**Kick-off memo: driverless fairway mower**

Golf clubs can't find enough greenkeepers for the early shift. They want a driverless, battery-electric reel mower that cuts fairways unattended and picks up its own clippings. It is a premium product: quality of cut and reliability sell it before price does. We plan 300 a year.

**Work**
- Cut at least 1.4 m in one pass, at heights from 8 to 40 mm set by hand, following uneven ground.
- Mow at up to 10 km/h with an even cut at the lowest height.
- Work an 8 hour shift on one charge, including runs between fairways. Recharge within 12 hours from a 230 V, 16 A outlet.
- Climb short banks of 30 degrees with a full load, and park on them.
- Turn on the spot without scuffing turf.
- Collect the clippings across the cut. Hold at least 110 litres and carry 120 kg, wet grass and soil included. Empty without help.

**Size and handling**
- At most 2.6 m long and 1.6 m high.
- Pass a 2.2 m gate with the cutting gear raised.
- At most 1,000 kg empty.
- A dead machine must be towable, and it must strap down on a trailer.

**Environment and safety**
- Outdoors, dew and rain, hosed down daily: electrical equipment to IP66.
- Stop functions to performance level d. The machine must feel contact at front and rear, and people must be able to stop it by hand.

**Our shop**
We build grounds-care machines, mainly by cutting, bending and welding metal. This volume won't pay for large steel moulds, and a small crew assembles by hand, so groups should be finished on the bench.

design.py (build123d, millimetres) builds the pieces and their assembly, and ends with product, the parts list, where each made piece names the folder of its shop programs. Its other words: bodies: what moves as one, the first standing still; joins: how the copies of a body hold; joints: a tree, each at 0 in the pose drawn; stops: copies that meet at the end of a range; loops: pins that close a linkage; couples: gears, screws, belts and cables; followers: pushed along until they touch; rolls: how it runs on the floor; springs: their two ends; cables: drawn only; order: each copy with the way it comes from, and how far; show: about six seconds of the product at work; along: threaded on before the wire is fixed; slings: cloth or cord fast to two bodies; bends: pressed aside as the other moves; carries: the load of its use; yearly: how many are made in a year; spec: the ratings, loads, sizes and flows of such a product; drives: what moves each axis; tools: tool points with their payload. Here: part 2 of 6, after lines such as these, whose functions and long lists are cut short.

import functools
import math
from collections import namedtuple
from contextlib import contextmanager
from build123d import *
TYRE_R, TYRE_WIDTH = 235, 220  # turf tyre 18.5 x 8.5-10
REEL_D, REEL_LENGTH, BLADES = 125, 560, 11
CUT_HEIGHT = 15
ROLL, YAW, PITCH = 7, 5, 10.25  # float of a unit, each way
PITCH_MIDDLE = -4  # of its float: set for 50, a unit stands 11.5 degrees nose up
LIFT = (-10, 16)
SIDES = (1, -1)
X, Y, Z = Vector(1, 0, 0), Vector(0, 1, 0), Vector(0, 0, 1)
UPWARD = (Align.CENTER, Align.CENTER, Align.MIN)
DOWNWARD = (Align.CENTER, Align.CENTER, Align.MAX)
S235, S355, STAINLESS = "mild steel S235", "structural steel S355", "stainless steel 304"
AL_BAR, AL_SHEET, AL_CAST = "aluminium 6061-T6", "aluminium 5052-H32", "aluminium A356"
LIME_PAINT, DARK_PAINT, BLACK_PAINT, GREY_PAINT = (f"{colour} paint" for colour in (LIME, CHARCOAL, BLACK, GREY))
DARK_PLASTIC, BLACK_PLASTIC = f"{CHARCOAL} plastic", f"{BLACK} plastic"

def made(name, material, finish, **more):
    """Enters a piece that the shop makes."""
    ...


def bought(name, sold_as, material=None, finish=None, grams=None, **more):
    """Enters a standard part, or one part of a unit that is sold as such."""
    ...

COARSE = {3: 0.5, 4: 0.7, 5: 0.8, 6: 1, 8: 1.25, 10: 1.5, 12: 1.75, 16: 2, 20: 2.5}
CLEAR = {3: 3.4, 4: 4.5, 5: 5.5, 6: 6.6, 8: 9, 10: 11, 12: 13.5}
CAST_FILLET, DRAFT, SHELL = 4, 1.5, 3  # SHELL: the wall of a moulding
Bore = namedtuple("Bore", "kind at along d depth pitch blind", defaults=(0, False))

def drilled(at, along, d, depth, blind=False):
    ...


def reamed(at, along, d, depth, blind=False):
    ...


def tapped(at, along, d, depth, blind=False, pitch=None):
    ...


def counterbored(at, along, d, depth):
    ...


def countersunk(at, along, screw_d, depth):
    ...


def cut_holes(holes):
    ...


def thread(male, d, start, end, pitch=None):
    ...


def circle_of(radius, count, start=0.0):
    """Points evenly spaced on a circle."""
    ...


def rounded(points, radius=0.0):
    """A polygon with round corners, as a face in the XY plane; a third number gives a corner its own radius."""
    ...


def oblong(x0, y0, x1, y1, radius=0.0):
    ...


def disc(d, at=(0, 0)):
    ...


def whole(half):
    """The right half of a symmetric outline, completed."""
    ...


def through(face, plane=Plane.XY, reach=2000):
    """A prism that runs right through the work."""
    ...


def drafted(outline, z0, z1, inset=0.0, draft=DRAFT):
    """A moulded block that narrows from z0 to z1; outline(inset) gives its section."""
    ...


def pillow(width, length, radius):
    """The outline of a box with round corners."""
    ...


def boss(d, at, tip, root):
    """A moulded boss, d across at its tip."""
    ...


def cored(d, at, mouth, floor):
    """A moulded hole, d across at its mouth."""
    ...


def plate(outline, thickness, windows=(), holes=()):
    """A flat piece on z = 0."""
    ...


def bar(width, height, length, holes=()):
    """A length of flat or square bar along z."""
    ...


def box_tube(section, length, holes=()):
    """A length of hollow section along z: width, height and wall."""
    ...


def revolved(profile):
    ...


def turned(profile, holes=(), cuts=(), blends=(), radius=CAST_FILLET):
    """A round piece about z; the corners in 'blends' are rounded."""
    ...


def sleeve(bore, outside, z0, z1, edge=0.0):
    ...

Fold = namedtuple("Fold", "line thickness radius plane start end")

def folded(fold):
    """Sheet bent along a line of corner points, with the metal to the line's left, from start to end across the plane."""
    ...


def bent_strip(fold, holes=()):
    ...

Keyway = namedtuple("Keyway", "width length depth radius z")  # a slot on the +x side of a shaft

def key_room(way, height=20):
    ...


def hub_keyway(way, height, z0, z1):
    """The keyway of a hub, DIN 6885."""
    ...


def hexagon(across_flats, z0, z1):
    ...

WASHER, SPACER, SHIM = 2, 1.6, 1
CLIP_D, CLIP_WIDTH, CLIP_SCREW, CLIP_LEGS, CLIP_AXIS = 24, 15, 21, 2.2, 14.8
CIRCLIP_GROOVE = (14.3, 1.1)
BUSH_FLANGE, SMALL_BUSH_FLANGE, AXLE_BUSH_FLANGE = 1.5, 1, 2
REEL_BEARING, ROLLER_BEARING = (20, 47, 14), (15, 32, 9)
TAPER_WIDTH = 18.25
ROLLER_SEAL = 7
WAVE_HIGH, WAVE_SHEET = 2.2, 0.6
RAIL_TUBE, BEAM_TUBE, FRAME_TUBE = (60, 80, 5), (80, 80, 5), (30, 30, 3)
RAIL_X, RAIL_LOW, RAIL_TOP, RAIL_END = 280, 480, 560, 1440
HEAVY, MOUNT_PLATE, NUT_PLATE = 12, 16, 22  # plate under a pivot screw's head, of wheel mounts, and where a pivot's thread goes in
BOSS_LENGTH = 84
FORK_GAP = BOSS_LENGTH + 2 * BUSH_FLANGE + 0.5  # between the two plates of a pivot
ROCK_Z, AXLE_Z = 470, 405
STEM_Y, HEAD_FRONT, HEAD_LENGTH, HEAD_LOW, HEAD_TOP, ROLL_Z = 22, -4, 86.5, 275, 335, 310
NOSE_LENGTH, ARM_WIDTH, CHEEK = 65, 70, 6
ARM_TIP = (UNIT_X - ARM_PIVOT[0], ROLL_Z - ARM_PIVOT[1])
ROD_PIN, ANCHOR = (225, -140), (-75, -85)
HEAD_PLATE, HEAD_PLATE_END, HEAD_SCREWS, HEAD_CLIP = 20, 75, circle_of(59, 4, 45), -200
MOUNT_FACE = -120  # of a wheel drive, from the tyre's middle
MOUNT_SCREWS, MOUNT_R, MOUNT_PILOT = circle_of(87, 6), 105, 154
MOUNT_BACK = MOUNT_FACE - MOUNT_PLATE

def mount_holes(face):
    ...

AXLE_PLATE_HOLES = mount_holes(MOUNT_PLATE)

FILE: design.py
@made("Axle plate", S355, BLACK_PAINT)
def make_axle_plate():
    top = AXLE_Z + BEAM_TUBE[1] / 2 + 8 - TYRE_R
    return plate(rounded(whole([(MOUNT_R, -MOUNT_R, MOUNT_R), (MOUNT_R, 60, 60), (52, top, 10)])), MOUNT_PLATE, [disc(MOUNT_PILOT + 0.5)], AXLE_PLATE_HOLES)


# ================================================================ wheel drive, along its axle: z outward from the tyre's middle
WHEEL_FACE, HUB_BACK, HUB_NOSE, DRIVE_FACE = 55, 41, 39, -45
CUP_SEATS = (8.75, -11.25)
HUB_NUT = (CUP_SEATS[1] - TAPER_WIDTH - 8, CUP_SEATS[1] - TAPER_WIDTH)
HUB_THREAD = (35, 1.5, -41, -27)  # diameter, pitch, from, to
WHEEL_BOLTS, DRIVE_SCREWS, BRAKE_SCREWS = circle_of(50, 5, 90), circle_of(60, 4, 45), circle_of(56, 3, 90)
HUB_END, HUB_FLATS, HEXAGON_LENGTH = -80, 24, 36  # 450 N m gives 170 MPa in the hexagon and 140 on its flats
REDUCER_END, MOTOR_FLANGE, MOTOR_END, BRAKE_END, ENCODER_END = -100, -112, -185, -228, -244
REDUCTION = 25

# As a kingpin the shaft bears 180 MPa of reversed bending at its bearing shoulder: it is tempered to 38 HRC, and that corner is ground to a radius.
HUB_ROOT, HUB_FILLET = (17.505, CUP_SEATS[0] + TAPER_WIDTH), 1.2
HUB_SHAFT = [(0, 65), (29.98, 65, 1), (29.98, WHEEL_FACE), (65, WHEEL_FACE, 1), (65, HUB_BACK), (25, HUB_BACK), (25, HUB_ROOT[1], 0.8), HUB_ROOT,
             (HUB_ROOT[0], HUB_THREAD[2], 1.2), (14, HUB_THREAD[2]), (14, HUB_END, 2), (0, HUB_END)]
HUB_SHAFT_HOLES = [tapped((x, y, WHEEL_FACE), -Z, 12, WHEEL_FACE - HUB_BACK) for x, y in WHEEL_BOLTS]


@made("Hub shaft", "alloy steel 42CrMo4", "blackened steel")
def make_hub_shaft():
    span = HUB_END, HUB_END + HEXAGON_LENGTH
    return turned(HUB_SHAFT, HUB_SHAFT_HOLES, [revolved(sleeve(0, 30, *span)) - hexagon(HUB_FLATS, *span)], [HUB_ROOT], HUB_FILLET)


@bought("Hub nut", "self-locking slotted round nut M35 x 1.5, 52 x 8", "steel C45", "blackened steel", 55, threads=[thread(False, 35, (0, 0, HUB_NUT[0]), (0, 0, HUB_NUT[1]), 1.5)])
def make_hub_nut():
    with BuildPart() as nut:
        add(revolved([(17.5, HUB_NUT[0], 0.5), (26, HUB_NUT[0], 0.5), (26, HUB_NUT[1] - 3), (21, HUB_NUT[1]), (17.5, HUB_NUT[1])]))
        with PolarLocations(26, 4):
            Box(4, 5, 200, mode=Mode.SUBTRACT)
    return nut.part


CUP_R = 35.98  # 72 P7
BEARING_BORE = [(CUP_R, DRIVE_FACE, 0.8), (CUP_R, CUP_SEATS[1]), (31, CUP_SEATS[1]), (31, CUP_SEATS[0]), (CUP_R, CUP_SEATS[0]), (CUP_R, HUB_NOSE, 0.8)]
BELL_FLANGE = 18
BELL_SKIN = [(48, -12), (75, -26), (78, MOUNT_FACE + BELL_FLANGE)]  # as cast
HUB_BELL = [(46, HUB_NOSE), *BELL_SKIN, (98, MOUNT_FACE + BELL_FLANGE), (98, MOUNT_FACE, 1), (MOUNT_PILOT / 2, MOUNT_FACE),
            (MOUNT_PILOT / 2, MOUNT_FACE - 5, 1), (70.1, MOUNT_FACE - 5, 1), (70.1, DRIVE_FACE), *BEARING_BORE]
HUB_BELL_HOLES = [tapped((x, y, MOUNT_FACE), Z, 10, BELL_FLANGE) for x, y in MOUNT_SCREWS] + [tapped((x, y, DRIVE_FACE), Z, 8, 16, True) for x, y in DRIVE_SCREWS]


@made("Hub bell", AL_CAST, BLACK_PAINT)
def make_hub_bell():
    return turned(HUB_BELL, HUB_BELL_HOLES, blends=BELL_SKIN)


def bolt_ways(points, d, z0, z1):
    return [Solid.make_cylinder(d / 2, z1 - z0, Plane((x, y, z0))) for x, y in points]


def flat_of(radius, z0, z1):
    """What a flat takes from a shaft."""
    return Solid.make_box(10, 40, z1 - z0, Plane((radius, -20, z0)))


REDUCER = "planetary gearbox 140, two stages, 25:1, 500 N m, hexagon bore 24"


@bought("Reducer case", REDUCER, "steel ring gear in an aluminium case", "aluminium", 3300)
def make_reducer_case():
    return turned([(30, DRIVE_FACE), (70, DRIVE_FACE, 1), (70, REDUCER_END, 1), (20, REDUCER_END), (20, REDUCER_END + 5), (50, REDUCER_END + 5), (50, DRIVE_FACE - 6), (30, DRIVE_FACE - 6)],
                  cuts=bolt_ways(DRIVE_SCREWS, CLEAR[8], REDUCER_END, DRIVE_FACE))


@bought("Reducer carrier", REDUCER, "case-hardening steel 16MnCr5", "steel", 1900)
def make_reducer_carrier():
    """The output, with its planets."""
    with BuildPart() as carrier:
        add(revolved([(0, DRIVE_FACE), (29.95, DRIVE_FACE), (29.95, DRIVE_FACE - 6.1), (48, DRIVE_FACE - 6.1), (48, -81), (0, -81)]))
        with Locations(*[(x, y, -81) for x, y in circle_of(33, 3)]):
            Cylinder(16.4, 13.9, align=DOWNWARD)
        add(hexagon(HUB_FLATS + 0.05, -81, DRIVE_FACE), mode=Mode.SUBTRACT)
    return carrier.part


@bought("Reducer sun", REDUCER, "case-hardening steel 16MnCr5", "steel", 110)
def make_reducer_sun():
    with BuildPart() as sun:
        add(revolved([(9.5, -82), (16.4, -82), (16.4, REDUCER_END + 5), (19.95, REDUCER_END + 5), (19.95, REDUCER_END), (9.5, REDUCER_END)]))
        with Locations((9, 0, REDUCER_END)):
            Box(2, 12, 18, align=UPWARD)
    return sun.part


def motor_case(radius, face, flange, end, shaft, screws, screw_d, back_shaft=0):
    """A round case below its face, with grooves down to its flange for the screws."""
    bore = math.hypot(*screws[0]) - screw_d - 2
    back = [(back_shaft / 2 + 0.05, end), (back_shaft / 2 + 0.05, end + 8)] if back_shaft else [(0, end), (0, end + 8)]
    with BuildPart() as case:
        add(revolved([(shaft / 2 + 0.05, face), (radius, face, 1), (radius, end, 3), *back, (bore, end + 8), (bore, face - 10), (shaft / 2 + 0.05, face - 10)]))
        add(bolt_ways(screws, CLEAR[screw_d], end, face), mode=Mode.SUBTRACT)
        with BuildSketch(Plane.XY.offset(flange)):
            with PolarLocations(math.hypot(*screws[0]) + 10, len(screws), 45):
                SlotCenterToCenter(20, 2 * screw_d)
        extrude(amount=end - flange, mode=Mode.SUBTRACT)
    return case.part


WHEEL_MOTOR = "brushless traction motor 48 V 2 kW 45 A, 6.4 N m, 3100 rpm, Hall sensors, IP66"


@bought("Wheel motor case", WHEEL_MOTOR, "aluminium", BLACK_PAINT, 1900, threads=[thread(False, 6, (x, y, MOTOR_END), (x, y, MOTOR_END + 16)) for x, y in BRAKE_SCREWS])
def make_wheel_motor_case():
    with BuildPart() as case:
        add(motor_case(70, REDUCER_END, MOTOR_FLANGE, MOTOR_END, 19, [(x, y) for x, y in DRIVE_SCREWS], 8, 19))
        add(bolt_ways(BRAKE_SCREWS, 6, MOTOR_END, MOTOR_END + 16), mode=Mode.SUBTRACT)
    return case.part


@bought("Wheel motor stator", WHEEL_MOTOR, "electrical steel and copper", "copper", 2600)
def make_wheel_motor_stator():
    return turned([(33, -122), (36, -122), (36, -113, 3), (47, -113, 3), (47, -122), (50, -122), (50, -165), (47, -165), (47, -174, 3), (36, -174, 3), (36, -165), (33, -165)])


@bought("Wheel motor rotor", WHEEL_MOTOR, "steel and magnets", "steel", 1400)
def make_wheel_motor_rotor():
    return turned([(0, -83), (9.5, -83, 0.8), (9.5, -110.1), (14, -110.1), (14, -122), (32.3, -122), (32.3, -165), (14, -165), (14, -176.9), (9.5, -176.9), (9.5, -238, 0.8), (0, -238)],
                  cuts=[flat_of(8, REDUCER_END, -83), flat_of(8, -238, MOTOR_END)])


def flatted_hub(profile):
    """A hub whose bore of 19 has a flat."""
    z0, z1 = min(p[1] for p in profile), max(p[1] for p in profile)
    with BuildPart() as hub:
        add(revolved(profile))
        with Locations((9, 0, z0)):
            Box(2, 12, z1 - z0, align=UPWARD)
    return hub.part


BRAKE = "spring-applied brake 23 N m, 24 V 1.25 A, bore 19, IP66, with a hand release that latches"


@bought("Brake body", BRAKE, S235, "zinc steel", 2340)
def make_brake_body():
    """A quarter turn of the hexagon on its side frees the wheel for towing."""
    with BuildPart() as body:
        add(turned([(50, MOTOR_END), (64, MOTOR_END), (64, BRAKE_END, 1), (19, BRAKE_END), (19, MOTOR_END - 9.3), (50, MOTOR_END - 9.3)], cuts=bolt_ways(BRAKE_SCREWS, 6.4, BRAKE_END, MOTOR_END)))
        with Locations(Plane((0, 0, MOTOR_END - 20), z_dir=-X)):
            add(hexagon(17, 62, 74))
    return body.part


@bought("Brake disc", BRAKE, "steel hub, aluminium disc with linings", "black linings", 255)
def make_brake_disc():
    return flatted_hub([(9.5, MOTOR_END - 0.2), (48, MOTOR_END - 0.2), (48, MOTOR_END - 9.2), (17, MOTOR_END - 9.2), (17, MOTOR_END - 20), (9.5, MOTOR_END - 20)])


ENCODER = "magnetic encoder 5 V, ring 51 and reader cover sealed to IP66, 20480 steps"


@bought("Encoder cover", ENCODER, "aluminium", BLACK_PAINT, 210)
def make_encoder_cover():
    return turned([(26, BRAKE_END), (64, BRAKE_END), (64, BRAKE_END - 4), (46, BRAKE_END - 4), (42, ENCODER_END, 2), (0, ENCODER_END), (0, ENCODER_END + 3), (26, ENCODER_END + 3)],
                  cuts=bolt_ways(BRAKE_SCREWS, 6.4, BRAKE_END - 4, BRAKE_END))


@bought("Encoder ring", ENCODER, "steel", "steel", 90)
def make_encoder_ring():
    return flatted_hub(sleeve(19, 51, BRAKE_END - 10, BRAKE_END - 2))


# ---------------------------------------------------------------- wheel
BEAD_R, FLANGE_R, RIM_INSIDE, RIM_OUTSIDE, WELL_R = 127, 138, 89, 97, 118  # rim 10 x 7 inch
RIM_PAD = WHEEL_FACE + 22
BEAD_START = 62
RIM_FACE, RIM_WELL = [(72, 87), (122, 93)], [(WELL_R, 53), (WELL_R, 22), (BEAD_R - 0.8, 12), (BEAD_R - 0.8, 0.8 - BEAD_START)]  # as cast
RIM_BACK = [(117, 8), (109, 18), (107.8, 68), (72, 66)]  # as cast
CAP_GROOVE, CAP_GROOVE_D = (RIM_PAD - 9, RIM_PAD - 6), 61.2
VALVE_WAY, VALVE_Z, VALVE_WALL = X.rotate(Axis.Z, 126), 38, 10.5  # behind an opening between the spokes
RIM = [(30, WHEEL_FACE, 1), (30, RIM_PAD, 1), (64, RIM_PAD), *RIM_FACE, (126, RIM_OUTSIDE), (FLANGE_R, RIM_OUTSIDE, 1.5), (FLANGE_R, RIM_INSIDE), (BEAD_R, RIM_INSIDE), (BEAD_R, BEAD_START), *RIM_WELL,
       (BEAD_R, -BEAD_START), (BEAD_R, -RIM_INSIDE), (FLANGE_R, -RIM_INSIDE), (FLANGE_R, -RIM_OUTSIDE, 1.5), (120, -RIM_OUTSIDE), *RIM_BACK, (68, WHEEL_FACE)]
RIM_BLENDS = RIM_FACE + RIM_WELL[:3] + RIM_BACK
RIM_HOLES = [drilled((x, y, RIM_PAD), -Z, CLEAR[12], RIM_PAD - WHEEL_FACE) for x, y in WHEEL_BOLTS] + [tapped(VALVE_WAY * WELL_R + Z * VALVE_Z, -VALVE_WAY, 10, VALVE_WALL, pitch=1)]
SPOKE_DRAFT = 2


def rim_windows():
    """Five openings between the pairs of spokes, and a slot within each pair."""
    opening = rounded([(44, 0, 5), (97, -41, 5), (108, 0, 90), (97, 41, 5)])
    slot = rounded([(70, -5), (104, -7), (104, 7), (70, 5)], 4)
    top = Plane.XY.offset(RIM_OUTSIDE + 5)
    return [Solid.extrude_taper(top * face.rotate(Axis.Z, start + 72 * k), -Z * 54, -SPOKE_DRAFT) for face, start in ((opening, 126), (slot, 90)) for k in range(5)]


@made("Rim", AL_CAST, BLACK_PAINT)
def make_rim():
    return turned(RIM, RIM_HOLES, [*rim_windows(), revolved(sleeve(0, CAP_GROOVE_D, *CAP_GROOVE))], RIM_BLENDS)


WHEEL_BOLT_LENGTH = 35


@bought("Flange bolt M12x35", "hex flange bolt M12 x 35, class 8.8, DIN 6921", "steel, class 8.8", "black zinc-nickel steel", 54,
        threads=[thread(True, 12, (0, 0, -5), (0, 0, -WHEEL_BOLT_LENGTH))])
def make_flange_bolt():
    """Its flange spreads the clamp force over the cast rim."""
    with BuildPart() as bolt:
        add([revolved([(0, -WHEEL_BOLT_LENGTH), (6, -WHEEL_BOLT_LENGTH, 1.2), (6, 0), (13.3, 0), (13.3, 1.8), (7.5, 4), (0, 4)]), hexagon(16, 0, 11.5)])
    return bolt.part


@bought("Tyre valve", "screw-in tyre valve M10 x 1 with thread sealant and cap", "brass", "black zinc-nickel steel", 14, threads=[thread(True, 10, (0, 0, 0), (0, 0, -VALVE_WALL), 1)])
def make_tyre_valve():
    with BuildPart() as valve:
        add([revolved([(0, -VALVE_WALL), (5, -VALVE_WALL, 0.6), (5, 0), (3.8, 0), (3.8, 12), (4.8, 12), (4.8, 22, 1), (0, 22)]), hexagon(12, 0, 5)])
        cut_holes([drilled((0, 0, -VALVE_WALL), Z, 3, 22, True)])
    return valve.part


@bought("Hub cap", "snap-in wheel centre cap 60", "ABS", BLACK_PLASTIC, 14)
def make_hub_cap():
    """Four slots make tongues of its barbed skirt."""
    low, catch = CAP_GROOVE[0] + 0.2, CAP_GROOVE[1] - 0.05
    slots = [Solid.make_box(80, 24, RIM_PAD - low, Plane((-40, -12, low))).rotate(Axis.Z, turn) for turn in (0, 90)]
    return turned([(28.5, low), (29.4, low), (30.4, catch - 0.6), (30.4, catch), (29.95, catch), (29.95, RIM_PAD), (34, RIM_PAD), (30, RIM_PAD + 11, 2), (0, RIM_PAD + 13), (0, RIM_PAD + 10), (28.5, RIM_PAD + 8)], cuts=slots)


TREAD_PITCHES, TREAD_DEPTH = 44, 6
TYRE_BEAD = BEAD_R - 2.6  # before it is stretched onto its seat


@bought("Tyre", "tubeless turf tyre 18.5 x 8.50-10, 4 ply, 370 kg", "rubber NR", "#232324 rubber", 5200)
def make_tyre():
    half, root = TYRE_WIDTH / 2, TYRE_R - TREAD_DEPTH
    with BuildPart() as tyre:
        with BuildSketch(Plane.XZ):
            outside = [(TYRE_BEAD, RIM_INSIDE, 0), (FLANGE_R + 2, RIM_INSIDE, 0), (165, half + 2, 40), (root, half - 2, 34)]
            inside = [(TYRE_BEAD, RIM_INSIDE - 20, 0), (170, half - 11, 30), (root - 9, half - 13, 26)]
            add(rounded(outside + [(r, -z, c) for r, z, c in outside[::-1] + inside] + inside[::-1]))
        revolve(axis=Axis.Z)
        rows = [(z, 25, TYRE_R - 5, k % 2) for k, z in enumerate((-58, -29, 0, 29, 58))]  # across, width, radius, staggered
        rows += [(s * 86, 24, TYRE_R - 9.2, 1) for s in SIDES]
        add([Solid.make_box(10, 25, width, Plane((-5, -12.5, -width / 2))).moved(Rot(0, 0, (k + shift / 2) * 360 / TREAD_PITCHES) * Pos(radius - 0.33, 0, z) * Rot(0, -math.copysign(20, z) * (abs(z) > 80), 0))
             for z, width, radius, shift in rows for k in range(TREAD_PITCHES)])
    return tyre.part


# ---------------------------------------------------------------- steering module
FORK_TOP, FORK_CLIP = 515, 165  # the bolts under the fork clear the tread by 21
HEAD_FLANGE = FORK_TOP + WHEEL_FACE - RAIL_TOP  # where the head's flange lies on its plate, along the shaft
STEERING_HEAD = [(48, HUB_NOSE, 1), (48, HEAD_FLANGE), (70, HEAD_FLANGE, 1), (70, DRIVE_FACE, 1), *BEARING_BORE]
STEERING_HEAD_HOLES = [drilled((x, y, DRIVE_FACE), Z, CLEAR[10], HEAD_FLANGE - DRIVE_FACE) for x, y in HEAD_SCREWS]


@made("Steering head", AL_BAR, DARK_PAINT)
def make_steering_head():
    return turned(STEERING_HEAD, STEERING_HEAD_HOLES)


STEERING_FORK = Fold([(-MOUNT_R - 5, MOUNT_BACK), (FORK_TOP - TYRE_R, MOUNT_BACK), (FORK_TOP - TYRE_R, 80)], MOUNT_PLATE, 2.5 * MOUNT_PLATE, Plane.YZ, -MOUNT_R, MOUNT_R)
STEERING_FORK_HOLES = mount_holes(MOUNT_FACE) + [tapped((-CLIP_SCREW, FORK_CLIP, MOUNT_BACK), Z, 6, MOUNT_PLATE)]


@made("Steering fork", S355, BLACK_PAINT)
def make_steering_fork():
    """Drawn about the wheel's axle; y is up."""
    top, root = FORK_TOP - TYRE_R, MOUNT_FACE + STEERING_FORK.radius + 8
    over_tyre = Plane((0, top, 0), x_dir=X, z_dir=-Y)
    with BuildPart() as fork:
        add(folded(STEERING_FORK))
        add(through(rounded(whole([(MOUNT_R, -MOUNT_R, MOUNT_R), (MOUNT_R, top + 5, 0)]))), mode=Mode.INTERSECT)
        add(through(rounded(whole([(MOUNT_R, MOUNT_FACE - 20, 0), (MOUNT_R, root + 10, 30), (52, 72, 50)])), over_tyre), mode=Mode.INTERSECT)
        add(through(disc(MOUNT_PILOT + 0.5)), mode=Mode.SUBTRACT)
        cut_holes(STEERING_FORK_HOLES)
        add([through(window, over_tyre, 20) for window in [disc(60.4)] + [disc(CLEAR[12], at) for at in WHEEL_BOLTS]], mode=Mode.SUBTRACT)
    return fork.part


STEERING_GEAR = "worm gear motor 48 V 300 W 9 A, 300:1, 150 N m, 10 rpm, self-locking, absolute encoder, hexagon bore 24, worm shaft with a hexagon 10 for a hand crank, IP66"
GEAR_END, WORM_OFFSET = DRIVE_FACE - 76, 86


@bought("Steering gear case", STEERING_GEAR, "aluminium and steel", "aluminium", 6200)
def make_steering_gear_case():
    middle = (DRIVE_FACE + GEAR_END) / 2
    with BuildPart() as case:
        with BuildSketch(Plane.XY.offset(DRIVE_FACE)):
            RectangleRounded(110, 110, 12)
        extrude(amount=GEAR_END - DRIVE_FACE)
        with Locations((0, 72, middle)):
            Box(96, 50, 56)  # worm housing
        with BuildSketch(Plane.YZ.offset(-48)):
            with Locations((WORM_OFFSET, middle)):
                Circle(38)
        extrude(amount=-150)  # motor
        with Locations((0, 0, GEAR_END)):
            Cylinder(29, 18, align=DOWNWARD)  # encoder
        with Locations(Plane((0, WORM_OFFSET, middle), z_dir=X)):
            add(hexagon(10, 46, 64))  # end of the worm shaft, for a hand crank
        add(revolved([(0, DRIVE_FACE), (28, DRIVE_FACE), (28, DRIVE_FACE - 14), (46, DRIVE_FACE - 14), (46, GEAR_END + 14), (28, GEAR_END + 14), (28, GEAR_END + 4), (0, GEAR_END + 4)]), mode=Mode.SUBTRACT)
        add(bolt_ways(HEAD_SCREWS, CLEAR[10], GEAR_END, DRIVE_FACE), mode=Mode.SUBTRACT)
    return case.part


@bought("Steering gear wheel", STEERING_GEAR, "bronze on a steel hub", "bronze", 1800)
def make_steering_gear_wheel():
    return turned([(0, DRIVE_FACE), (27.95, DRIVE_FACE), (27.95, DRIVE_FACE - 14.1), (45, DRIVE_FACE - 14.1, 6), (45, GEAR_END + 14.1, 6), (27.95, GEAR_END + 14.1), (27.95, GEAR_END + 4.1), (0, GEAR_END + 4.1)],
                  cuts=[hexagon(HUB_FLATS + 0.05, GEAR_END, DRIVE_FACE)])


# ================================================================ lift arm, drawn in its own plane from the pivot
STRAP, HALF_ARM = 4, ARM_WIDTH / 2
KNEE = (262, 2)  # of the top edge
TIP_END = ARM_TIP[0] + HALF_ARM
ARM_TOP = [(40, 31), (KNEE[0], KNEE[1]), (TIP_END - 20, ARM_TIP[1] + HALF_ARM - 16)]
ARM_UNDERSIDE = [(ARM_TIP[0] - 62, ARM_TIP[1] - 2), (KNEE[0] - 24, KNEE[1] - 70), (40, -34)]
THRUST = (Vector(ROD_PIN) - Vector(ANCHOR)).normalized()


@made("Arm cheek", S355, DARK_PAINT)
def make_arm_cheek():
    outline = rounded([(-34, 42, 34), (KNEE[0] + 2, KNEE[1] + 6, 20), (TIP_END - 30, ARM_TIP[1] + HALF_ARM + 5, 10), (TIP_END, ARM_TIP[1] + HALF_ARM + 5, 0), (TIP_END, ARM_TIP[1] - HALF_ARM - 5, 0),
                       (ARM_TIP[0] - HALF_ARM - 3, ARM_TIP[1] - HALF_ARM - 5, 10), (ROD_PIN[0] + 34, -99, 6), (ROD_PIN[0] + 18, ROD_PIN[1] - 24, 18), (ROD_PIN[0] - 30, ROD_PIN[1] - 18, 18),
                       (ROD_PIN[0] - 48, -68, 10), (-34, -34, 30)])
    return plate(outline, CHEEK, [disc(40.4), disc(12.3, ROD_PIN)])


ARM_TOP_STRAP, ARM_BOTTOM_STRAP = (Fold(line[::-1], STRAP, 2 * STRAP, Plane.XY, CHEEK - HALF_ARM, HALF_ARM - CHEEK) for line in (ARM_TOP, ARM_UNDERSIDE))


@made("Arm top strap", S235, DARK_PAINT)
def make_arm_top_strap():
    return bent_strip(ARM_TOP_STRAP)


@made("Arm bottom strap", S235, DARK_PAINT)
def make_arm_bottom_strap():
    return bent_strip(ARM_BOTTOM_STRAP)


ARM_BOSS = sleeve(23, 40, -BOSS_LENGTH / 2, BOSS_LENGTH / 2, 0.5)


@made("Arm boss", S355, DARK_PAINT)
def make_arm_boss():
    return turned(ARM_BOSS)


STOP_PIN, ROLL_PILOT = 8, 30
ROLL_PIN, ROLL_PIN_LENGTH, ROLL_PIN_SEAT = 12, 50, 40  # it carries arm and unit when a hump lifts the unit's inner end
ROLL_STOP = (21, -18)  # a pin in an oversize hole limits each float axis
ARM_NOSE_HOLES = [counterbored((0, 0, NOSE_LENGTH), -Z, 20, ROLL_PILOT), tapped((0, 0, NOSE_LENGTH - ROLL_PILOT), -Z, 16, NOSE_LENGTH - ROLL_PILOT),
                  reamed((*ROLL_STOP, NOSE_LENGTH), -Z, ROLL_PIN, ROLL_PIN_SEAT, True)]


@made("Arm nose", S355, DARK_PAINT)
def make_arm_nose():
    return bar(ARM_WIDTH, ARM_WIDTH - 10, NOSE_LENGTH, ARM_NOSE_HOLES)


def actuator_case(length, eye, eye_width, tube, rod, gearbox):
    """From the rear pin along z; the pins lie along y."""
    with BuildPart() as case:
        add(revolved([(0, eye / 2 - 2), (eye / 2 - 1, eye / 2 - 2), (eye / 2 - 1, eye + 6), (gearbox / 2, eye + 6, 4), (gearbox / 2, 0.45 * length, 3), (tube / 2, 0.45 * length), (tube / 2, length - 2 * eye, 2),
                      (rod / 2 + 0.05, length - 2 * eye), (rod / 2 + 0.05, 0.35 * length), (0, 0.35 * length)]))
        Cylinder(eye / 2 + 1, eye_width, rotation=(90, 0, 0))
        Cylinder(eye / 4 + 0.1, eye_width, rotation=(90, 0, 0), mode=Mode.SUBTRACT)
    return case.part


def actuator_rod(length, eye, eye_width, rod, inside):
    with BuildPart() as push_rod:
        add(revolved(sleeve(0, rod, 0.35 * length + inside, length)))
        with Locations((0, 0, length)):
            Cylinder(eye / 2 + 1, eye_width, rotation=(90, 0, 0))
            Cylinder(eye / 4 + 0.02, eye_width, rotation=(90, 0, 0), mode=Mode.SUBTRACT)
    return push_rod.part


def turned_about(point, angle):
    return Vector(point).rotate(Axis.Z, angle)


def lift_stroke(angle):
    """How far the rod is out from its drawn place when the arm has risen so far."""
    return (turned_about(ROD_PIN, angle) - Vector(ANCHOR)).length - LIFT_LENGTH


LIFT_LENGTH = (Vector(ROD_PIN) - Vector(ANCHOR)).length
LIFT_ACTUATOR = "in-line electric linear actuator 24 V 5 A, 6000 N, holds 12000 N, 7 mm/s, stroke 45, self-locking, push only (the rod floats outward), built-in CAN controller, IP66"


@bought("Lift actuator case", LIFT_ACTUATOR, "aluminium and steel", BLACK_PAINT, 1900)
def make_lift_actuator_case():
    return actuator_case(LIFT_LENGTH, 24, FORK_GAP - 1, 40, 22, 50)


@bought("Lift actuator rod", LIFT_ACTUATOR, STAINLESS, "chrome", 600)
def make_lift_actuator_rod():
    return actuator_rod(LIFT_LENGTH, 24, ARM_WIDTH - 2 * CHEEK - 1, 22, -lift_stroke(LIFT[0]))


CLIP_GROOVE = (-ARM_WIDTH - 1.65, -ARM_WIDTH - 0.5)


@bought("Rod pin", "clevis pin 12 x 76 with clip groove, DIN 1444", "steel C45", "zinc steel", 72)
def make_rod_pin():
    return turned([(0, -76), (6, -76, 1), (6, CLIP_GROOVE[0]), (4.5, CLIP_GROOVE[0]), (4.5, CLIP_GROOVE[1]), (6, CLIP_GROOVE[1]), (6, 0), (10, 0), (10, 4, 1), (0, 4)])


@bought("Rod pin clip", "DIN6799 9")
def make_rod_pin_clip():
    with BuildPart() as clip:
        with BuildSketch():
            Circle(9.25)
            Circle(4.5, mode=Mode.SUBTRACT)
            Polygon((0, -3.8), (10, -5), (10, 5), (0, 3.8), align=None, mode=Mode.SUBTRACT)
        extrude(amount=1.1)
    return clip.part


# ================================================================ cutting unit: over the ground under the reel's axis, y to the rear
REEL_R = REEL_D / 2
REEL_Z = CUT_HEIGHT + REEL_R
PLATE_IN, PLATE_LOW, REEL_SLOT = 292, 33, 14
PLATE_OUT = PLATE_IN + HEAVY
DECK_LOW, DECK_TOP = 172, 178
FRONT_ROLLER_Y, REAR_ROLLER_Y, ROLLER_R = -165, 180, 25
KNIFE_Y, BEDBAR_PIVOT = 8, (50, 150)
ECCENTRIC_D, ECCENTRICITY, PLATE_TOP = 22, 1, DECK_TOP + 4
ECCENTRIC_AT = (BEDBAR_PIVOT[0] + ECCENTRICITY, BEDBAR_PIVOT[1])
LEG_X, LEG_D, LEG_TOP = PLATE_OUT + 42, 25, 176
ROLLER_TRAVEL = (-70, 20)  # of the front roller: cuts of 50 and 5
HOUSING_LOW, HOUSING_TOP, COLLAR_TOP = 54, 187, 218
HOUSING_SCREWS = [(FRONT_ROLLER_Y + s * 22, z) for s in SIDES for z in (72, 120)]
BRACKET_SCREWS, BRACKET_STEP = [(143, 84), (143, 124)], 20
MOTOR_SCREWS, SPIGOT = circle_of(42, 4, 45), 62
ADJUSTER_X, ADJUSTER_Z = 258, 208
TIE_LUG_X, TIE_LUG_Y = 150, -40
PLUG_X, BRACKET_BOLT_Y = 72, (-44, 82)
CROSS_BAR, CROSS_BAR_Y = (40, 40, 3), -90

SIDE_PLATE_HOLES = ([drilled((y, z, HEAVY), -Z, CLEAR[8], HEAVY) for y, z in HOUSING_SCREWS] + [tapped((y, z, HEAVY), -Z, 8, HEAVY) for y, z in BRACKET_SCREWS]
                    + [tapped((y, REEL_Z + z, HEAVY), -Z, 6, HEAVY) for y, z in MOTOR_SCREWS] + [reamed((*ECCENTRIC_AT, HEAVY), -Z, ECCENTRIC_D, HEAVY)])
SET_SCREW_HOLE = tapped((ECCENTRIC_AT[0], PLATE_TOP, HEAVY / 2), -Y, 6, PLATE_TOP - ECCENTRIC_AT[1] - ECCENTRIC_D / 2 + 1)
SPIGOT_SEAT = Bore("seat", Vector(0, REEL_Z, HEAVY), -Z, SPIGOT, HEAVY)


@made("Side plate", S355, LIME_PAINT)
def make_side_plate():
    """The reel goes up into its seat through the slot."""
    outline = rounded([(-210, HOUSING_LOW), (-210, 166), (-110, PLATE_TOP, 30), (84, PLATE_TOP), (100, 171), (160, 171, 12), (160, 62), (100, 62), (62, PLATE_LOW), (REEL_SLOT, PLATE_LOW, 2), (REEL_SLOT, REEL_Z, 0),
                       (-REEL_SLOT, REEL_Z, 0), (-REEL_SLOT, PLATE_LOW, 2), (-62, PLATE_LOW), (-85, HOUSING_LOW)], 6)
    return plate(outline, HEAVY, holes=SIDE_PLATE_HOLES + [SPIGOT_SEAT, SET_SCREW_HOLE])


@made("Cross bar", S235, LIME_PAINT)
def make_cross_bar():
    return box_tube(CROSS_BAR, 2 * PLATE_IN)


UNIT_DECK_HOLES = [tapped((s * PLUG_X, 45, DECK_TOP - DECK_LOW), -Z, 6, DECK_TOP - DECK_LOW) for s in SIDES]


@made("Unit deck", S355, LIME_PAINT)
def make_unit_deck():
    """Shields the reel; its corners brace the side plates."""
    outline = rounded(whole([(215, -104, 15), (PLATE_IN, -150, 0), (PLATE_IN, 66, 0), (130, 66, 10), (100, 100, 10)]))
    return plate(outline, DECK_TOP - DECK_LOW, [disc(CLEAR[10], (0, y)) for y in BRACKET_BOLT_Y] + [disc(10, (s * 272, -120)) for s in SIDES], UNIT_DECK_HOLES)


TIE_LUG = (34, 36, 40)
TIE_LUG_HOLES = [drilled((0, 0, TIE_LUG[2]), -Z, 18, TIE_LUG[2])]


@made("Tie lug", S235, LIME_PAINT)
def make_tie_lug():
    """Takes the chain that hangs the unit from its carrier on a trailer."""
    return bar(*TIE_LUG, TIE_LUG_HOLES)


ADJUSTER_BLOCK, ADJUSTER_BLOCK_END = (36, 2 * (ADJUSTER_Z - DECK_TOP), 32), 56
ADJUSTER_BLOCK_HOLES = [tapped((0, 0, ADJUSTER_BLOCK[2]), -Z, 12, ADJUSTER_BLOCK[2], pitch=1)]


@made("Adjuster block", S235, LIME_PAINT, threads=[thread(False, 12, (0, 0, 0), (0, 0, ADJUSTER_BLOCK[2]), 1)])
def make_adjuster_block():
    return bar(*ADJUSTER_BLOCK, ADJUSTER_BLOCK_HOLES)


# ---------------------------------------------------------------- reel, along z from its middle
SHAFT_END, REEL_TWIST = 348, 90
SPIDER_D, SPIDER_SHEET, SPIDER_PITCH = 104, 4, 135
BLADE_ROOT, BLADE_SHEET = 42.5, 3
REEL_KEY = Keyway(6, 22, 3.5, 10, 334)
REEL_FLOAT = 1.5  # the bearing at the counterweight stands so far off its housing's shoulder, and slides against a wave washer
REEL_SHAFT = [(0, -SHAFT_END), (10, -SHAFT_END, 1), (10, -PLATE_OUT - REEL_FLOAT), (12.5, -PLATE_OUT - REEL_FLOAT, 0.8), (12.5, PLATE_OUT, 0.8), (10, PLATE_OUT), (10, SHAFT_END, 1), (0, SHAFT_END)]


@made("Reel shaft", S355, "blackened steel")
def make_reel_shaft():
    return turned(REEL_SHAFT, cuts=[key_room(REEL_KEY)])


@bought("Reel key", "parallel key DIN 6885 A 6 x 6 x 22", "steel C45", "steel", 6)
def make_reel_key():
    return key_room(REEL_KEY, 6)


@made("Spider", S355, BLACK_PAINT)
def make_spider():
    with BuildPart() as spider:
        with BuildSketch():
            Circle(SPIDER_D / 2)
            Circle(12.6, mode=Mode.SUBTRACT)
            with PolarLocations(BLADE_ROOT + 10 - 0.05, BLADES):
                Rectangle(20, BLADE_SHEET + 0.9, mode=Mode.SUBTRACT)
        extrude(amount=SPIDER_SHEET)
    return spider.part


def twisted(section, overrun=0.0):
    """A strip that follows the reel's helix."""
    length = REEL_LENGTH + 2 * overrun
    twist = REEL_TWIST * length / REEL_LENGTH
    return Solid.extrude_linear_with_rotation(section.moved(Location((0, 0, -length / 2), (0, 0, -twist / 2))), (0, 0, 0), (0, 0, length), twist)


BLADE_RELIEF, BLADE_LAND = 40, 1  # the land is spin-ground in the assembled unit
BLADE_EDGE, LAND_BACK = ((math.sqrt(REEL_R ** 2 - y ** 2), y) for y in (BLADE_SHEET / 2, BLADE_SHEET / 2 - BLADE_LAND))
BLADE_HEEL = (LAND_BACK[0] - (BLADE_SHEET - BLADE_LAND) * math.tan(math.radians(BLADE_RELIEF)), -BLADE_SHEET / 2)

@made("Blade", "steel C45", "ground steel")
def make_blade():
    """Its edge leads toward +y."""
    with BuildPart() as blade:
        add(twisted(rounded([(BLADE_ROOT, BLADE_HEEL[1]), BLADE_HEEL, LAND_BACK, BLADE_EDGE, (BLADE_ROOT, BLADE_EDGE[1])])))
    return blade.part


HOUSING_FLANGE = REEL_BEARING[2]
REEL_HOUSING = [(20, -HEAVY, 0.5), (SPIGOT / 2 - 0.02, -HEAVY, 0.8), (SPIGOT / 2 - 0.02, 0), (50, 0, 0.5), (50, HOUSING_FLANGE, 1), (23.5, HOUSING_FLANGE, 0.5), (23.5, 0), (20, 0)]
REEL_HOUSING_HOLES = [drilled((x, y, HOUSING_FLANGE), -Z, CLEAR[6], HOUSING_FLANGE) for x, y in MOTOR_SCREWS]


@made("Reel housing", AL_BAR, BLACK_PAINT)
def make_reel_housing():
    return turned(REEL_HOUSING, REEL_HOUSING_HOLES)


REEL_MOTOR = "brushless reel motor 48 V 1 kW 25 A, 4.3 N m, 2200 rpm, Hall sensors, hollow shaft 20, IP66/IP67"
REEL_MOTOR_LENGTH, REEL_MOTOR_FLANGE = 108, 10


@bought("Reel motor case", REEL_MOTOR, "aluminium", DARK_PAINT, 1100)
def make_reel_motor_case():
    with BuildPart() as case:
        add(motor_case(50, 0, -REEL_MOTOR_FLANGE, -REEL_MOTOR_LENGTH, 32, MOTOR_SCREWS, 6))
        with Locations((0, 56, 22 - REEL_MOTOR_LENGTH)):
            Cylinder(13, 26, rotation=(90, 0, 0))  # cable gland
    return case.part


@bought("Reel motor stator", REEL_MOTOR, "electrical steel and copper", "copper", 1700)
def make_reel_motor_stator():
    return turned(sleeve(45, 68, 10 - REEL_MOTOR_LENGTH, -12, 2))


@bought("Reel motor rotor", REEL_MOTOR, "steel and magnets", "steel", 900)
def make_reel_motor_rotor():
    return turned([(10.02, -0.5, 0.5), (16, -0.5), (16, -10.1), (22, -10.1), (22, 8.1 - REEL_MOTOR_LENGTH), (0, 8.1 - REEL_MOTOR_LENGTH), (0, -34), (10.02, -34)], cuts=[hub_keyway(REEL_KEY, 6, -34, 0)])


WEIGHT_SIZE, WEIGHT_DEEP, WEIGHT_SEAT = 100, 52, 20
COUNTERWEIGHT_HOLES = ([counterbored((0, 0, 0), Z, 32, 34)] + [drilled((x, y, WEIGHT_DEEP), -Z, CLEAR[6], WEIGHT_DEEP) for x, y in MOTOR_SCREWS]
                       + [counterbored((x, y, WEIGHT_DEEP), -Z, 12, WEIGHT_DEEP - WEIGHT_SEAT) for x, y in MOTOR_SCREWS])
WASHER_SEAT = counterbored((0, 0, 0), Z, REEL_BEARING[1] + 0.3, REEL_FLOAT + WAVE_HIGH)
WEIGHT_OUTLINE = oblong(-WEIGHT_SIZE / 2, -WEIGHT_SIZE / 2 + 4, WEIGHT_SIZE / 2, WEIGHT_SIZE / 2 - 4, 16)


@made("Counterweight", S235, DARK_PAINT)
def make_counterweight():
    """Balances the motor and closes the far bearing."""
    return plate(WEIGHT_OUTLINE, WEIGHT_DEEP, holes=COUNTERWEIGHT_HOLES + [WASHER_SEAT])


# ---------------------------------------------------------------- bedbar and knife
KNIFE_TOP = REEL_Z - math.sqrt((REEL_R + 0.05) ** 2 - KNIFE_Y ** 2)  # set to the reel with a shim of 0.05
KNIFE_SHEET, KNIFE_BACK, KNIFE_LAND, KNIFE_BEVEL = 4.7, 80, 1.5, 30  # its top and front are ground after hardening
KNIFE_SCREW_Y, KNIFE_SCREW_X = 64, [80 * k for k in range(-3, 4)]
BEDBAR, BEDBAR_FRONT, BEDBAR_BEVEL = (45, 29), 36, 27  # the knife's seat is milled after welding
BEDBAR_BACK, EAR = BEDBAR_FRONT + BEDBAR[0], 10
BEDBAR_END = PLATE_IN - EAR - 0.5
LEVER, LEVER_LOW = (30, 12, 208), 22
BEDKNIFE_HOLES = [countersunk((x, KNIFE_SCREW_Y, 0), Z, 5, KNIFE_SHEET) for x in KNIFE_SCREW_X]
BEDBAR_HOLES = [tapped((x, KNIFE_SCREW_Y - BEDBAR_FRONT, 0), Z, 5, 13, True) for x in KNIFE_SCREW_X]


@made("Bedknife", "tool steel O1", "ground steel")
def make_bedknife():
    ground = KNIFE_SHEET - KNIFE_LAND
    with BuildPart() as knife:
        with BuildSketch(Plane.YZ):
            Polygon((KNIFE_Y + ground / math.tan(math.radians(KNIFE_BEVEL)), 0), (KNIFE_BACK, 0), (KNIFE_BACK, KNIFE_SHEET), (KNIFE_Y, KNIFE_SHEET), (KNIFE_Y, ground), align=None)
        extrude(amount=REEL_LENGTH / 2, both=True)
        cut_holes(BEDKNIFE_HOLES)
    return knife.part


@made("Bedbar", S355, BLACK_PAINT)
def make_bedbar():
    with BuildPart() as bedbar:
        with BuildSketch(Plane.YZ):
            Polygon((0, 0), (BEDBAR[0], 0), BEDBAR, (BEDBAR_BEVEL, BEDBAR[1]), (0, BEDBAR[1] - BEDBAR_BEVEL), align=None)
        extrude(amount=BEDBAR_END, both=True)
        cut_holes(BEDBAR_HOLES)
    return bedbar.part


BEDBAR_EAR_HOLES = [tapped((*BEDBAR_PIVOT, EAR), -Z, 10, EAR)]


@made("Bedbar ear", S355, BLACK_PAINT)
def make_bedbar_ear():
    y, z = BEDBAR_PIVOT
    return plate(rounded([(BEDBAR_FRONT, KNIFE_TOP + 2, 2), (BEDBAR_BACK + 6, KNIFE_TOP + 2, 2), (BEDBAR_BACK + 6, 70, 30), (y + 16, z + 16, 14), (y - 16, z + 16, 14), (BEDBAR_FRONT + 6, 70, 60)]),
                 EAR, holes=BEDBAR_EAR_HOLES)


ECCENTRIC_FLANGE = 3
ECCENTRIC = [(0, -HEAVY), (ECCENTRIC_D / 2 - 0.02, -HEAVY, 0.5), (ECCENTRIC_D / 2 - 0.02, 0), (17, 0), (17, ECCENTRIC_FLANGE), (0, ECCENTRIC_FLANGE)]
ECCENTRIC_HOLES = ([reamed((-ECCENTRICITY, 0, ECCENTRIC_FLANGE), -Z, 12, ECCENTRIC_FLANGE + HEAVY)]
                   + [drilled((0, s * 14, ECCENTRIC_FLANGE), -Z, 3, ECCENTRIC_FLANGE) for s in SIDES])


@made("Eccentric", STAINLESS, "stainless steel")
def make_eccentric():
    """Carries one pivot of the bedbar. Turned with a pin spanner, it sets the knife parallel to the reel; a set screw locks it."""
    return turned(ECCENTRIC, ECCENTRIC_HOLES)


BEDBAR_LEVER_HOLES = [drilled((0, LEVER[1] / 2, ADJUSTER_Z - LEVER_LOW), -Y, CLEAR[12], LEVER[1])]


@made("Bedbar lever", S355, DARK_PAINT)
def make_bedbar_lever():
    return bar(*LEVER, BEDBAR_LEVER_HOLES)


ADJUSTER_HEAD, ADJUSTER_KNOB_Y = BEDBAR_BACK + LEVER[1], (-34, 12)
ADJUSTER_PIN_Y = -8
ADJUSTER_THREAD = (12, 1, ADJUSTER_KNOB_Y[1], 64)
ADJUSTER_SCREW = [(0, -24), (4.99, -24, 0.8), (4.99, ADJUSTER_THREAD[2]), (6, ADJUSTER_THREAD[2], 0.8), (6, ADJUSTER_HEAD), (11, ADJUSTER_HEAD, 0.5), (11, ADJUSTER_HEAD + 8, 1), (0, ADJUSTER_HEAD + 8)]
ADJUSTER_SCREW_HOLES = [drilled((5, 0, ADJUSTER_PIN_Y), -X, 4, 10)]


@made("Adjuster screw", STAINLESS, "stainless steel", threads=[thread(True, 12, (0, 0, ADJUSTER_THREAD[2]), (0, 0, ADJUSTER_THREAD[3]), 1)])
def make_adjuster_screw():
    return turned(ADJUSTER_SCREW, ADJUSTER_SCREW_HOLES)


ADJUSTER_KNOB = [(5.02, ADJUSTER_KNOB_Y[0], 0.8), (27, ADJUSTER_KNOB_Y[0], 4), (27, ADJUSTER_KNOB_Y[1], 2), (5.02, ADJUSTER_KNOB_Y[1], 0.8)]
ADJUSTER_KNOB_HOLES = [drilled((s * 27, 0, ADJUSTER_PIN_Y), -s * X, 4, 23) for s in SIDES]


@made("Adjuster knob", "acetal (POM)", DARK_PLASTIC)
def make_adjuster_knob():
    return turned(ADJUSTER_KNOB, ADJUSTER_KNOB_HOLES)


KNIFE_SPRING = {"wire": 3, "outer": 20, "active_coils": 4, "free_length": 32.5, "fitted_length": BEDBAR_BACK - ADJUSTER_BLOCK_END, "ends": "closed"}


@made("Knife spring", STAINLESS, "stainless steel")
def make_knife_spring():
    return turned(sleeve(KNIFE_SPRING["outer"] - 2 * KNIFE_SPRING["wire"], KNIFE_SPRING["outer"], 0, KNIFE_SPRING["fitted_length"]))


# ---------------------------------------------------------------- rollers and height of cut
ROLLER_END, ROLLER_BORE = REEL_LENGTH / 2, 28
ROLLER_SEAT = ROLLER_END - ROLLER_SEAL - 2.5 - ROLLER_BEARING[2]  # the room between seal and bearing is packed with grease
GROOVE_PITCH, GROOVE_WIDTH, GROOVE_DEPTH = 20, 9, 5
GROOVES = [k * GROOVE_PITCH for k in range(-13, 14)]
AXLE_SEAT, LEG_SPOT_FACE = 19, 2  # of the front axle in each leg, and of its screw
FRONT_AXLE_END, REAR_AXLE_END = LEG_X - LEG_D / 2 + AXLE_SEAT - SHIM, PLATE_OUT
AXLE_GROOVE = (ROLLER_SEAT + ROLLER_BEARING[2], ROLLER_SEAT + ROLLER_BEARING[2] + CIRCLIP_GROOVE[1])


def roller_profile(grooves):
    outside = [p for z in grooves for p in ((ROLLER_R, z - GROOVE_WIDTH / 2), (ROLLER_R - GROOVE_DEPTH, z - GROOVE_WIDTH / 2), (ROLLER_R - GROOVE_DEPTH, z + GROOVE_WIDTH / 2), (ROLLER_R, z + GROOVE_WIDTH / 2))]
    seat = ROLLER_BEARING[1] / 2 - 0.014  # 32 P7, tight in aluminium up to 90 C
    inside = [(seat, ROLLER_END, 0.5), (seat, ROLLER_SEAT), (ROLLER_BORE / 2, ROLLER_SEAT)]
    return [(ROLLER_R, -ROLLER_END, 2), *outside, (ROLLER_R, ROLLER_END, 2), *inside, *[(p[0], -p[1], *p[2:]) for p in inside[::-1]]]


FRONT_ROLLER, REAR_ROLLER = roller_profile(GROOVES), roller_profile([])


@made("Front roller", AL_BAR, "aluminium")
def make_front_roller():
    return turned(FRONT_ROLLER)


@made("Rear roller", AL_BAR, "aluminium")
def make_rear_roller():
    return turned(REAR_ROLLER)


def axle_profile(end):
    r, floor, (near, far) = ROLLER_BEARING[0] / 2, CIRCLIP_GROOVE[0] / 2, AXLE_GROOVE
    half = [(9, ROLLER_SEAT), (r, ROLLER_SEAT), (r, near), (floor, near), (floor, far), (r, far), (r, end, 0.8), (0, end)]
    return [(p[0], -p[1], *p[2:]) for p in half[::-1]] + half


def axle_holes(end):
    return [tapped((0, 0, s * end), -s * Z, 8, 18, True) for s in SIDES]


FRONT_AXLE, FRONT_AXLE_HOLES = axle_profile(FRONT_AXLE_END), axle_holes(FRONT_AXLE_END)
REAR_AXLE, REAR_AXLE_HOLES = axle_profile(REAR_AXLE_END), axle_holes(REAR_AXLE_END)


@made("Front roller axle", STAINLESS, "stainless steel")
def make_front_roller_axle():
    return turned(FRONT_AXLE, FRONT_AXLE_HOLES)


@made("Rear roller axle", STAINLESS, "stainless steel")
def make_rear_roller_axle():
    return turned(REAR_AXLE, REAR_AXLE_HOLES)


@bought("Axle shim", "shim pack DIN 988 8 x 14, 0.1 to 2, drawn at 1", STAINLESS, "stainless steel", 0.8)
def make_axle_shim():
    """Chosen for each frame, so that both legs slide freely when their screws are tight."""
    return turned(sleeve(8.2, 14, 0, SHIM))


ROLLER_BRACKET = 8


@made("Roller bracket", S355, LIME_PAINT)
def make_roller_bracket():
    """Its upper pair of holes drops the rear roller for long grass."""
    y = BRACKET_SCREWS[0][0]
    outline = rounded([(y - 16, 160), (y + 16, 160), (y + 16, 126, 6), (REAR_ROLLER_Y + 16, 126, 6), (REAR_ROLLER_Y + 16, 10, 14), (REAR_ROLLER_Y - 16, 10, 14), (y - 16, 64)], 10)
    windows = [disc(CLEAR[8], (y, z + drop)) for y, z in BRACKET_SCREWS for drop in (0, BRACKET_STEP)] + [disc(CLEAR[8], (REAR_ROLLER_Y, ROLLER_R))]
    return plate(outline, ROLLER_BRACKET, windows)


# The height adjuster is drawn about its leg, with the side plate toward -x.
HOUSING_SECTION = [(PLATE_OUT - LEG_X, -42), (14, -42), (30, -26), (30, 26), (14, 42), (PLATE_OUT - LEG_X, 42)]
COLLAR_SCREWS, GUIDE_PIN_Z = [(-8, -32), (-8, 32)], 96
HEIGHT_HOUSING_HOLES = ([reamed((0, 0, HOUSING_TOP), -Z, LEG_D, HOUSING_TOP - HOUSING_LOW)] + [tapped((x, y, HOUSING_TOP), -Z, 5, 12, True) for x, y in COLLAR_SCREWS]
                        + [tapped((PLATE_OUT - LEG_X, y - FRONT_ROLLER_Y, z), X, 8, 16, True) for y, z in HOUSING_SCREWS] + [drilled((30, 0, GUIDE_PIN_Z), -X, 6, 20)])


@made("Height housing", "aluminium 6063-T6", DARK_PAINT)
def make_height_housing():
    with BuildPart() as housing:
        with BuildSketch(Plane.XY.offset(HOUSING_LOW)):
            Polygon(*HOUSING_SECTION, align=None)
        extrude(amount=HOUSING_TOP - HOUSING_LOW)
        cut_holes(HEIGHT_HOUSING_HOLES)
    return housing.part


THRUST_FACE, KNOB_LOW, KNOB_TOP, KNOB_PIN_Z = 203, COLLAR_TOP + 0.6, 250, 232
COLLAR_OUTLINE = rounded([(-42, -46), (34, -46), (34, 46), (-42, 46)], 14)
HEIGHT_COLLAR_HOLES = ([counterbored((0, 0, HOUSING_TOP), Z, 26, THRUST_FACE - HOUSING_TOP), drilled((0, 0, COLLAR_TOP), -Z, 10.1, COLLAR_TOP - THRUST_FACE)]
                       + [hole for x, y in COLLAR_SCREWS for hole in (drilled((x, y, COLLAR_TOP), -Z, CLEAR[5], COLLAR_TOP - HOUSING_TOP), counterbored((x, y, COLLAR_TOP), -Z, 10, 11))])


@made("Height collar", AL_BAR, DARK_PAINT)
def make_height_collar():
    with BuildPart() as collar:
        with BuildSketch(Plane.XY.offset(HOUSING_TOP)):
            add(COLLAR_OUTLINE)
        extrude(amount=COLLAR_TOP - HOUSING_TOP)
        cut_holes(HEIGHT_COLLAR_HOLES)
    return collar.part


LEG_LOW, LEG_NUT = 12, 36
LEG_SLOT = Keyway(6.2, ROLLER_TRAVEL[1] - ROLLER_TRAVEL[0] + 6, 3.5, LEG_D / 2, GUIDE_PIN_Z - sum(ROLLER_TRAVEL) / 2)
HEIGHT_LEG = sleeve(0, LEG_D - 0.2, LEG_LOW, LEG_TOP, 1)
LEG_BORES = [drilled((0, 0, LEG_LOW), Z, 12.5, LEG_TOP - LEG_LOW - LEG_NUT, True), tapped((0, 0, LEG_TOP), -Z, 12, LEG_NUT)]
HEIGHT_LEG_HOLES = [counterbored((-LEG_D / 2, 0, ROLLER_R), X, 16, AXLE_SEAT), counterbored((LEG_D / 2, 0, ROLLER_R), -X, 16, LEG_SPOT_FACE), drilled((LEG_D / 2, 0, ROLLER_R), -X, CLEAR[8], LEG_D)]


@made("Height leg", STAINLESS, "stainless steel", threads=[thread(False, 12, (0, 0, LEG_TOP), (0, 0, LEG_TOP - LEG_NUT))])
def make_height_leg():
    return turned(HEIGHT_LEG, LEG_BORES + HEIGHT_LEG_HOLES, [key_room(LEG_SLOT)])


HEIGHT_THREAD = (12, COARSE[12], 90, THRUST_FACE - 6)
HEIGHT_SCREW = [(0, HEIGHT_THREAD[2]), (6, HEIGHT_THREAD[2], 1.2), (6, THRUST_FACE - 4), (11, THRUST_FACE - 4, 0.5), (11, THRUST_FACE, 0.5), (4.95, THRUST_FACE), (4.95, KNOB_TOP - 8, 0.8), (0, KNOB_TOP - 8)]
HEIGHT_SCREW_HOLES = [drilled((5, 0, KNOB_PIN_Z), -X, 4, 10)]


@made("Height screw", "brass C260", "brass", threads=[thread(True, 12, (0, 0, HEIGHT_THREAD[2]), (0, 0, HEIGHT_THREAD[3]))])
def make_height_screw():
    return turned(HEIGHT_SCREW, HEIGHT_SCREW_HOLES)


KNOB_WIDTH = 46  # its pin reaches both walls
KNOB_OUTLINE = pillow(KNOB_WIDTH, 78, 10)
HEIGHT_KNOB_HOLES = [drilled((KNOB_WIDTH / 2, 0, KNOB_PIN_Z), -X, 4, KNOB_WIDTH)]


def height_knob_body():
    body = drafted(KNOB_OUTLINE, KNOB_LOW, KNOB_TOP)
    return body.fillet(4, body.edges().group_by(Axis.Z)[-1])


def height_knob_shell():
    roof = KNOB_TOP - SHELL
    with BuildPart() as knob:
        add(height_knob_body())
        add(drafted(KNOB_OUTLINE, KNOB_LOW, roof, SHELL), mode=Mode.SUBTRACT)
        add([boss(15, (0, 0), KNOB_LOW, roof), drafted(lambda inset: oblong(inset - 0.7, -36.5, 0.7 - inset, 36.5), KNOB_LOW + 14, roof, draft=-0.75)])
        add(cored(10.5, (0, 0), KNOB_LOW, roof), mode=Mode.SUBTRACT)
    return knob.part


@made("Height knob", "ASA", DARK_PLASTIC)
def make_height_knob():
    with BuildPart() as knob:
        add(height_knob_shell())
        cut_holes(HEIGHT_KNOB_HOLES)
    return knob.part


@bought("Knob washer", "wave spring washer 10.5 x 20 x 0.25, free height 1.6, 45 N at 0.5", "stainless steel 304", "stainless steel", 0.5)
def make_knob_washer():
    return turned(sleeve(10.5, 20, 0, 0.5))


# ---------------------------------------------------------------- float head
def stop_hole(radius, angle, pin=STOP_PIN):
    """The stock drill that lets a stop pin swing so far each way."""
    return round(pin + 4 * radius * math.sin(math.radians(angle) / 2), 1)


PITCH_Y, PITCH_Z, PITCH_STOP = -8, 213, 25
BLOCK_WIDTH, BLOCK_LOW, BLOCK_TOP, BLOCK_Y = 40, 201, 251, (-24, 72)
YAW_STOP, YAW_PIN, YAW_PIN_SEAT = 36, 16, 27
STEM_SEAT = BLOCK_LOW + 16
FLOAT_BLOCK_HOLES = [counterbored((0, STEM_Y, BLOCK_LOW), Z, 32, STEM_SEAT - BLOCK_LOW), reamed((0, STEM_Y, BLOCK_TOP), -Z, 23, BLOCK_TOP - STEM_SEAT), reamed((0, STEM_Y + YAW_STOP, BLOCK_TOP), -Z, YAW_PIN, YAW_PIN_SEAT, True),
                     reamed((BLOCK_WIDTH / 2, PITCH_Y, PITCH_Z), -X, 14, BLOCK_WIDTH), drilled((BLOCK_WIDTH / 2, PITCH_Y, PITCH_Z + PITCH_STOP), -X, STOP_PIN, BLOCK_WIDTH)]


@made("Float block", S355, DARK_PAINT)
def make_float_block():
    with BuildPart() as block:
        with Locations((0, sum(BLOCK_Y) / 2, BLOCK_LOW)):
            Box(BLOCK_WIDTH, BLOCK_Y[1] - BLOCK_Y[0], BLOCK_TOP - BLOCK_LOW, align=UPWARD)
        cut_holes(FLOAT_BLOCK_HOLES)
    return block.part


BRACKET_SHEET, EAR_SHEET = 6, 8
EAR_IN = BLOCK_WIDTH / 2 + SMALL_BUSH_FLANGE + 0.5
EAR_OUT, EAR_FOOT, BRACKET_ENDS = EAR_IN + EAR_SHEET, DECK_TOP + BRACKET_SHEET, (BRACKET_BOLT_Y[0] - 16, BRACKET_BOLT_Y[1] + 16)
FLOAT_EAR_HOLES = [drilled(Vector(PITCH_Y, PITCH_Z, EAR_SHEET) + turned_about((0, rise), -PITCH_MIDDLE), -Z, d, EAR_SHEET) for rise, d in ((0, 12.1), (PITCH_STOP, stop_hole(PITCH_STOP, PITCH)))]


@made("Float base", S235, DARK_PAINT)
def make_float_base():
    return plate(oblong(-EAR_OUT - 5, BRACKET_ENDS[0], EAR_OUT + 5, BRACKET_ENDS[1], 6), BRACKET_SHEET, [disc(CLEAR[10], (0, y)) for y in BRACKET_BOLT_Y])


@made("Float ear", S355, DARK_PAINT)
def make_float_ear():
    front, back, shoulder, top = BRACKET_ENDS[0] + 6, BRACKET_ENDS[1] - 6, DECK_TOP + 26, PITCH_Z + PITCH_STOP + 18
    outline = rounded([(front, EAR_FOOT, 0), (back, EAR_FOOT, 0), (back, shoulder, 6), (PITCH_Y + 50, shoulder, 10), (PITCH_Y + 18, top, 14), (PITCH_Y - 18, top, 14), (front, shoulder, 6)])
    return plate(outline, EAR_SHEET, holes=FLOAT_EAR_HOLES)


@bought("Yaw pin", "ground parallel pin 16 m6 x 50, ISO 2338, tempered to 32 HRC", "alloy steel 42CrMo4", "ground steel", 78)
def make_yaw_pin():
    """Stands only 2 free: it bears the wheels' whole push on a unit's corner. It is captive between its blind hole and the head block."""
    return turned(sleeve(0, YAW_PIN + 0.01, 0, 50, 1.5))


STEM_LENGTH, STEM_WIDTH, BUFFER_PAD = 60, 66, 14
BUFFER_AT = (STEM_Y + YAW_STOP, HEAD_LOW - NUT_PLATE / 2)
BUFFER_NOSE = (STEM_WIDTH - YAW_PIN) / 2 + 0.3
STEM_BOSS_HOLES = ([reamed((0, STEM_Y, NUT_PLATE), -Z, 20, NUT_PLATE), drilled((0, BUFFER_AT[0], NUT_PLATE), -Z, stop_hole(YAW_STOP, YAW, YAW_PIN), NUT_PLATE)]
                   + [tapped((s * STEM_WIDTH / 2, BUFFER_AT[0], NUT_PLATE / 2), -s * X, 16, BUFFER_NOSE, pitch=1.5) for s in SIDES])


@made("Stem boss", S355, DARK_PAINT)
def make_stem_boss():
    """Welded under the head block, it takes the bending of the yaw pivot off its thread, stops the yaw pin and holds its buffers."""
    outline = rounded(whole([(17, STEM_Y - 17, 16), (17, BUFFER_AT[0] - 16), (STEM_WIDTH / 2, BUFFER_AT[0] - 16), (STEM_WIDTH / 2, BUFFER_AT[0] + 20)]), 5)
    return plate(outline, NUT_PLATE, holes=STEM_BOSS_HOLES)


# The yaw stem stands over the unit's middle, so the unit doesn't trail by itself: two buffers centre it with 7 N m a degree
YAW_BUFFER = "screw-in buffer M16 x 1.5, polyurethane pad 12 x 14, 320 N/mm"


@bought("Yaw buffer", YAW_BUFFER, "steel C45", "black zinc-nickel steel", 28, threads=[thread(True, 16, (0, 0, 0), (0, 0, BUFFER_PAD - BUFFER_NOSE), 1.5)])
def make_yaw_buffer():
    return turned([(0, BUFFER_PAD - BUFFER_NOSE), (8, BUFFER_PAD - BUFFER_NOSE, 1), (8, 0), (10, 0), (10, 6, 0.5), (0, 6)], cuts=[hexagon(8, 1, 7)])
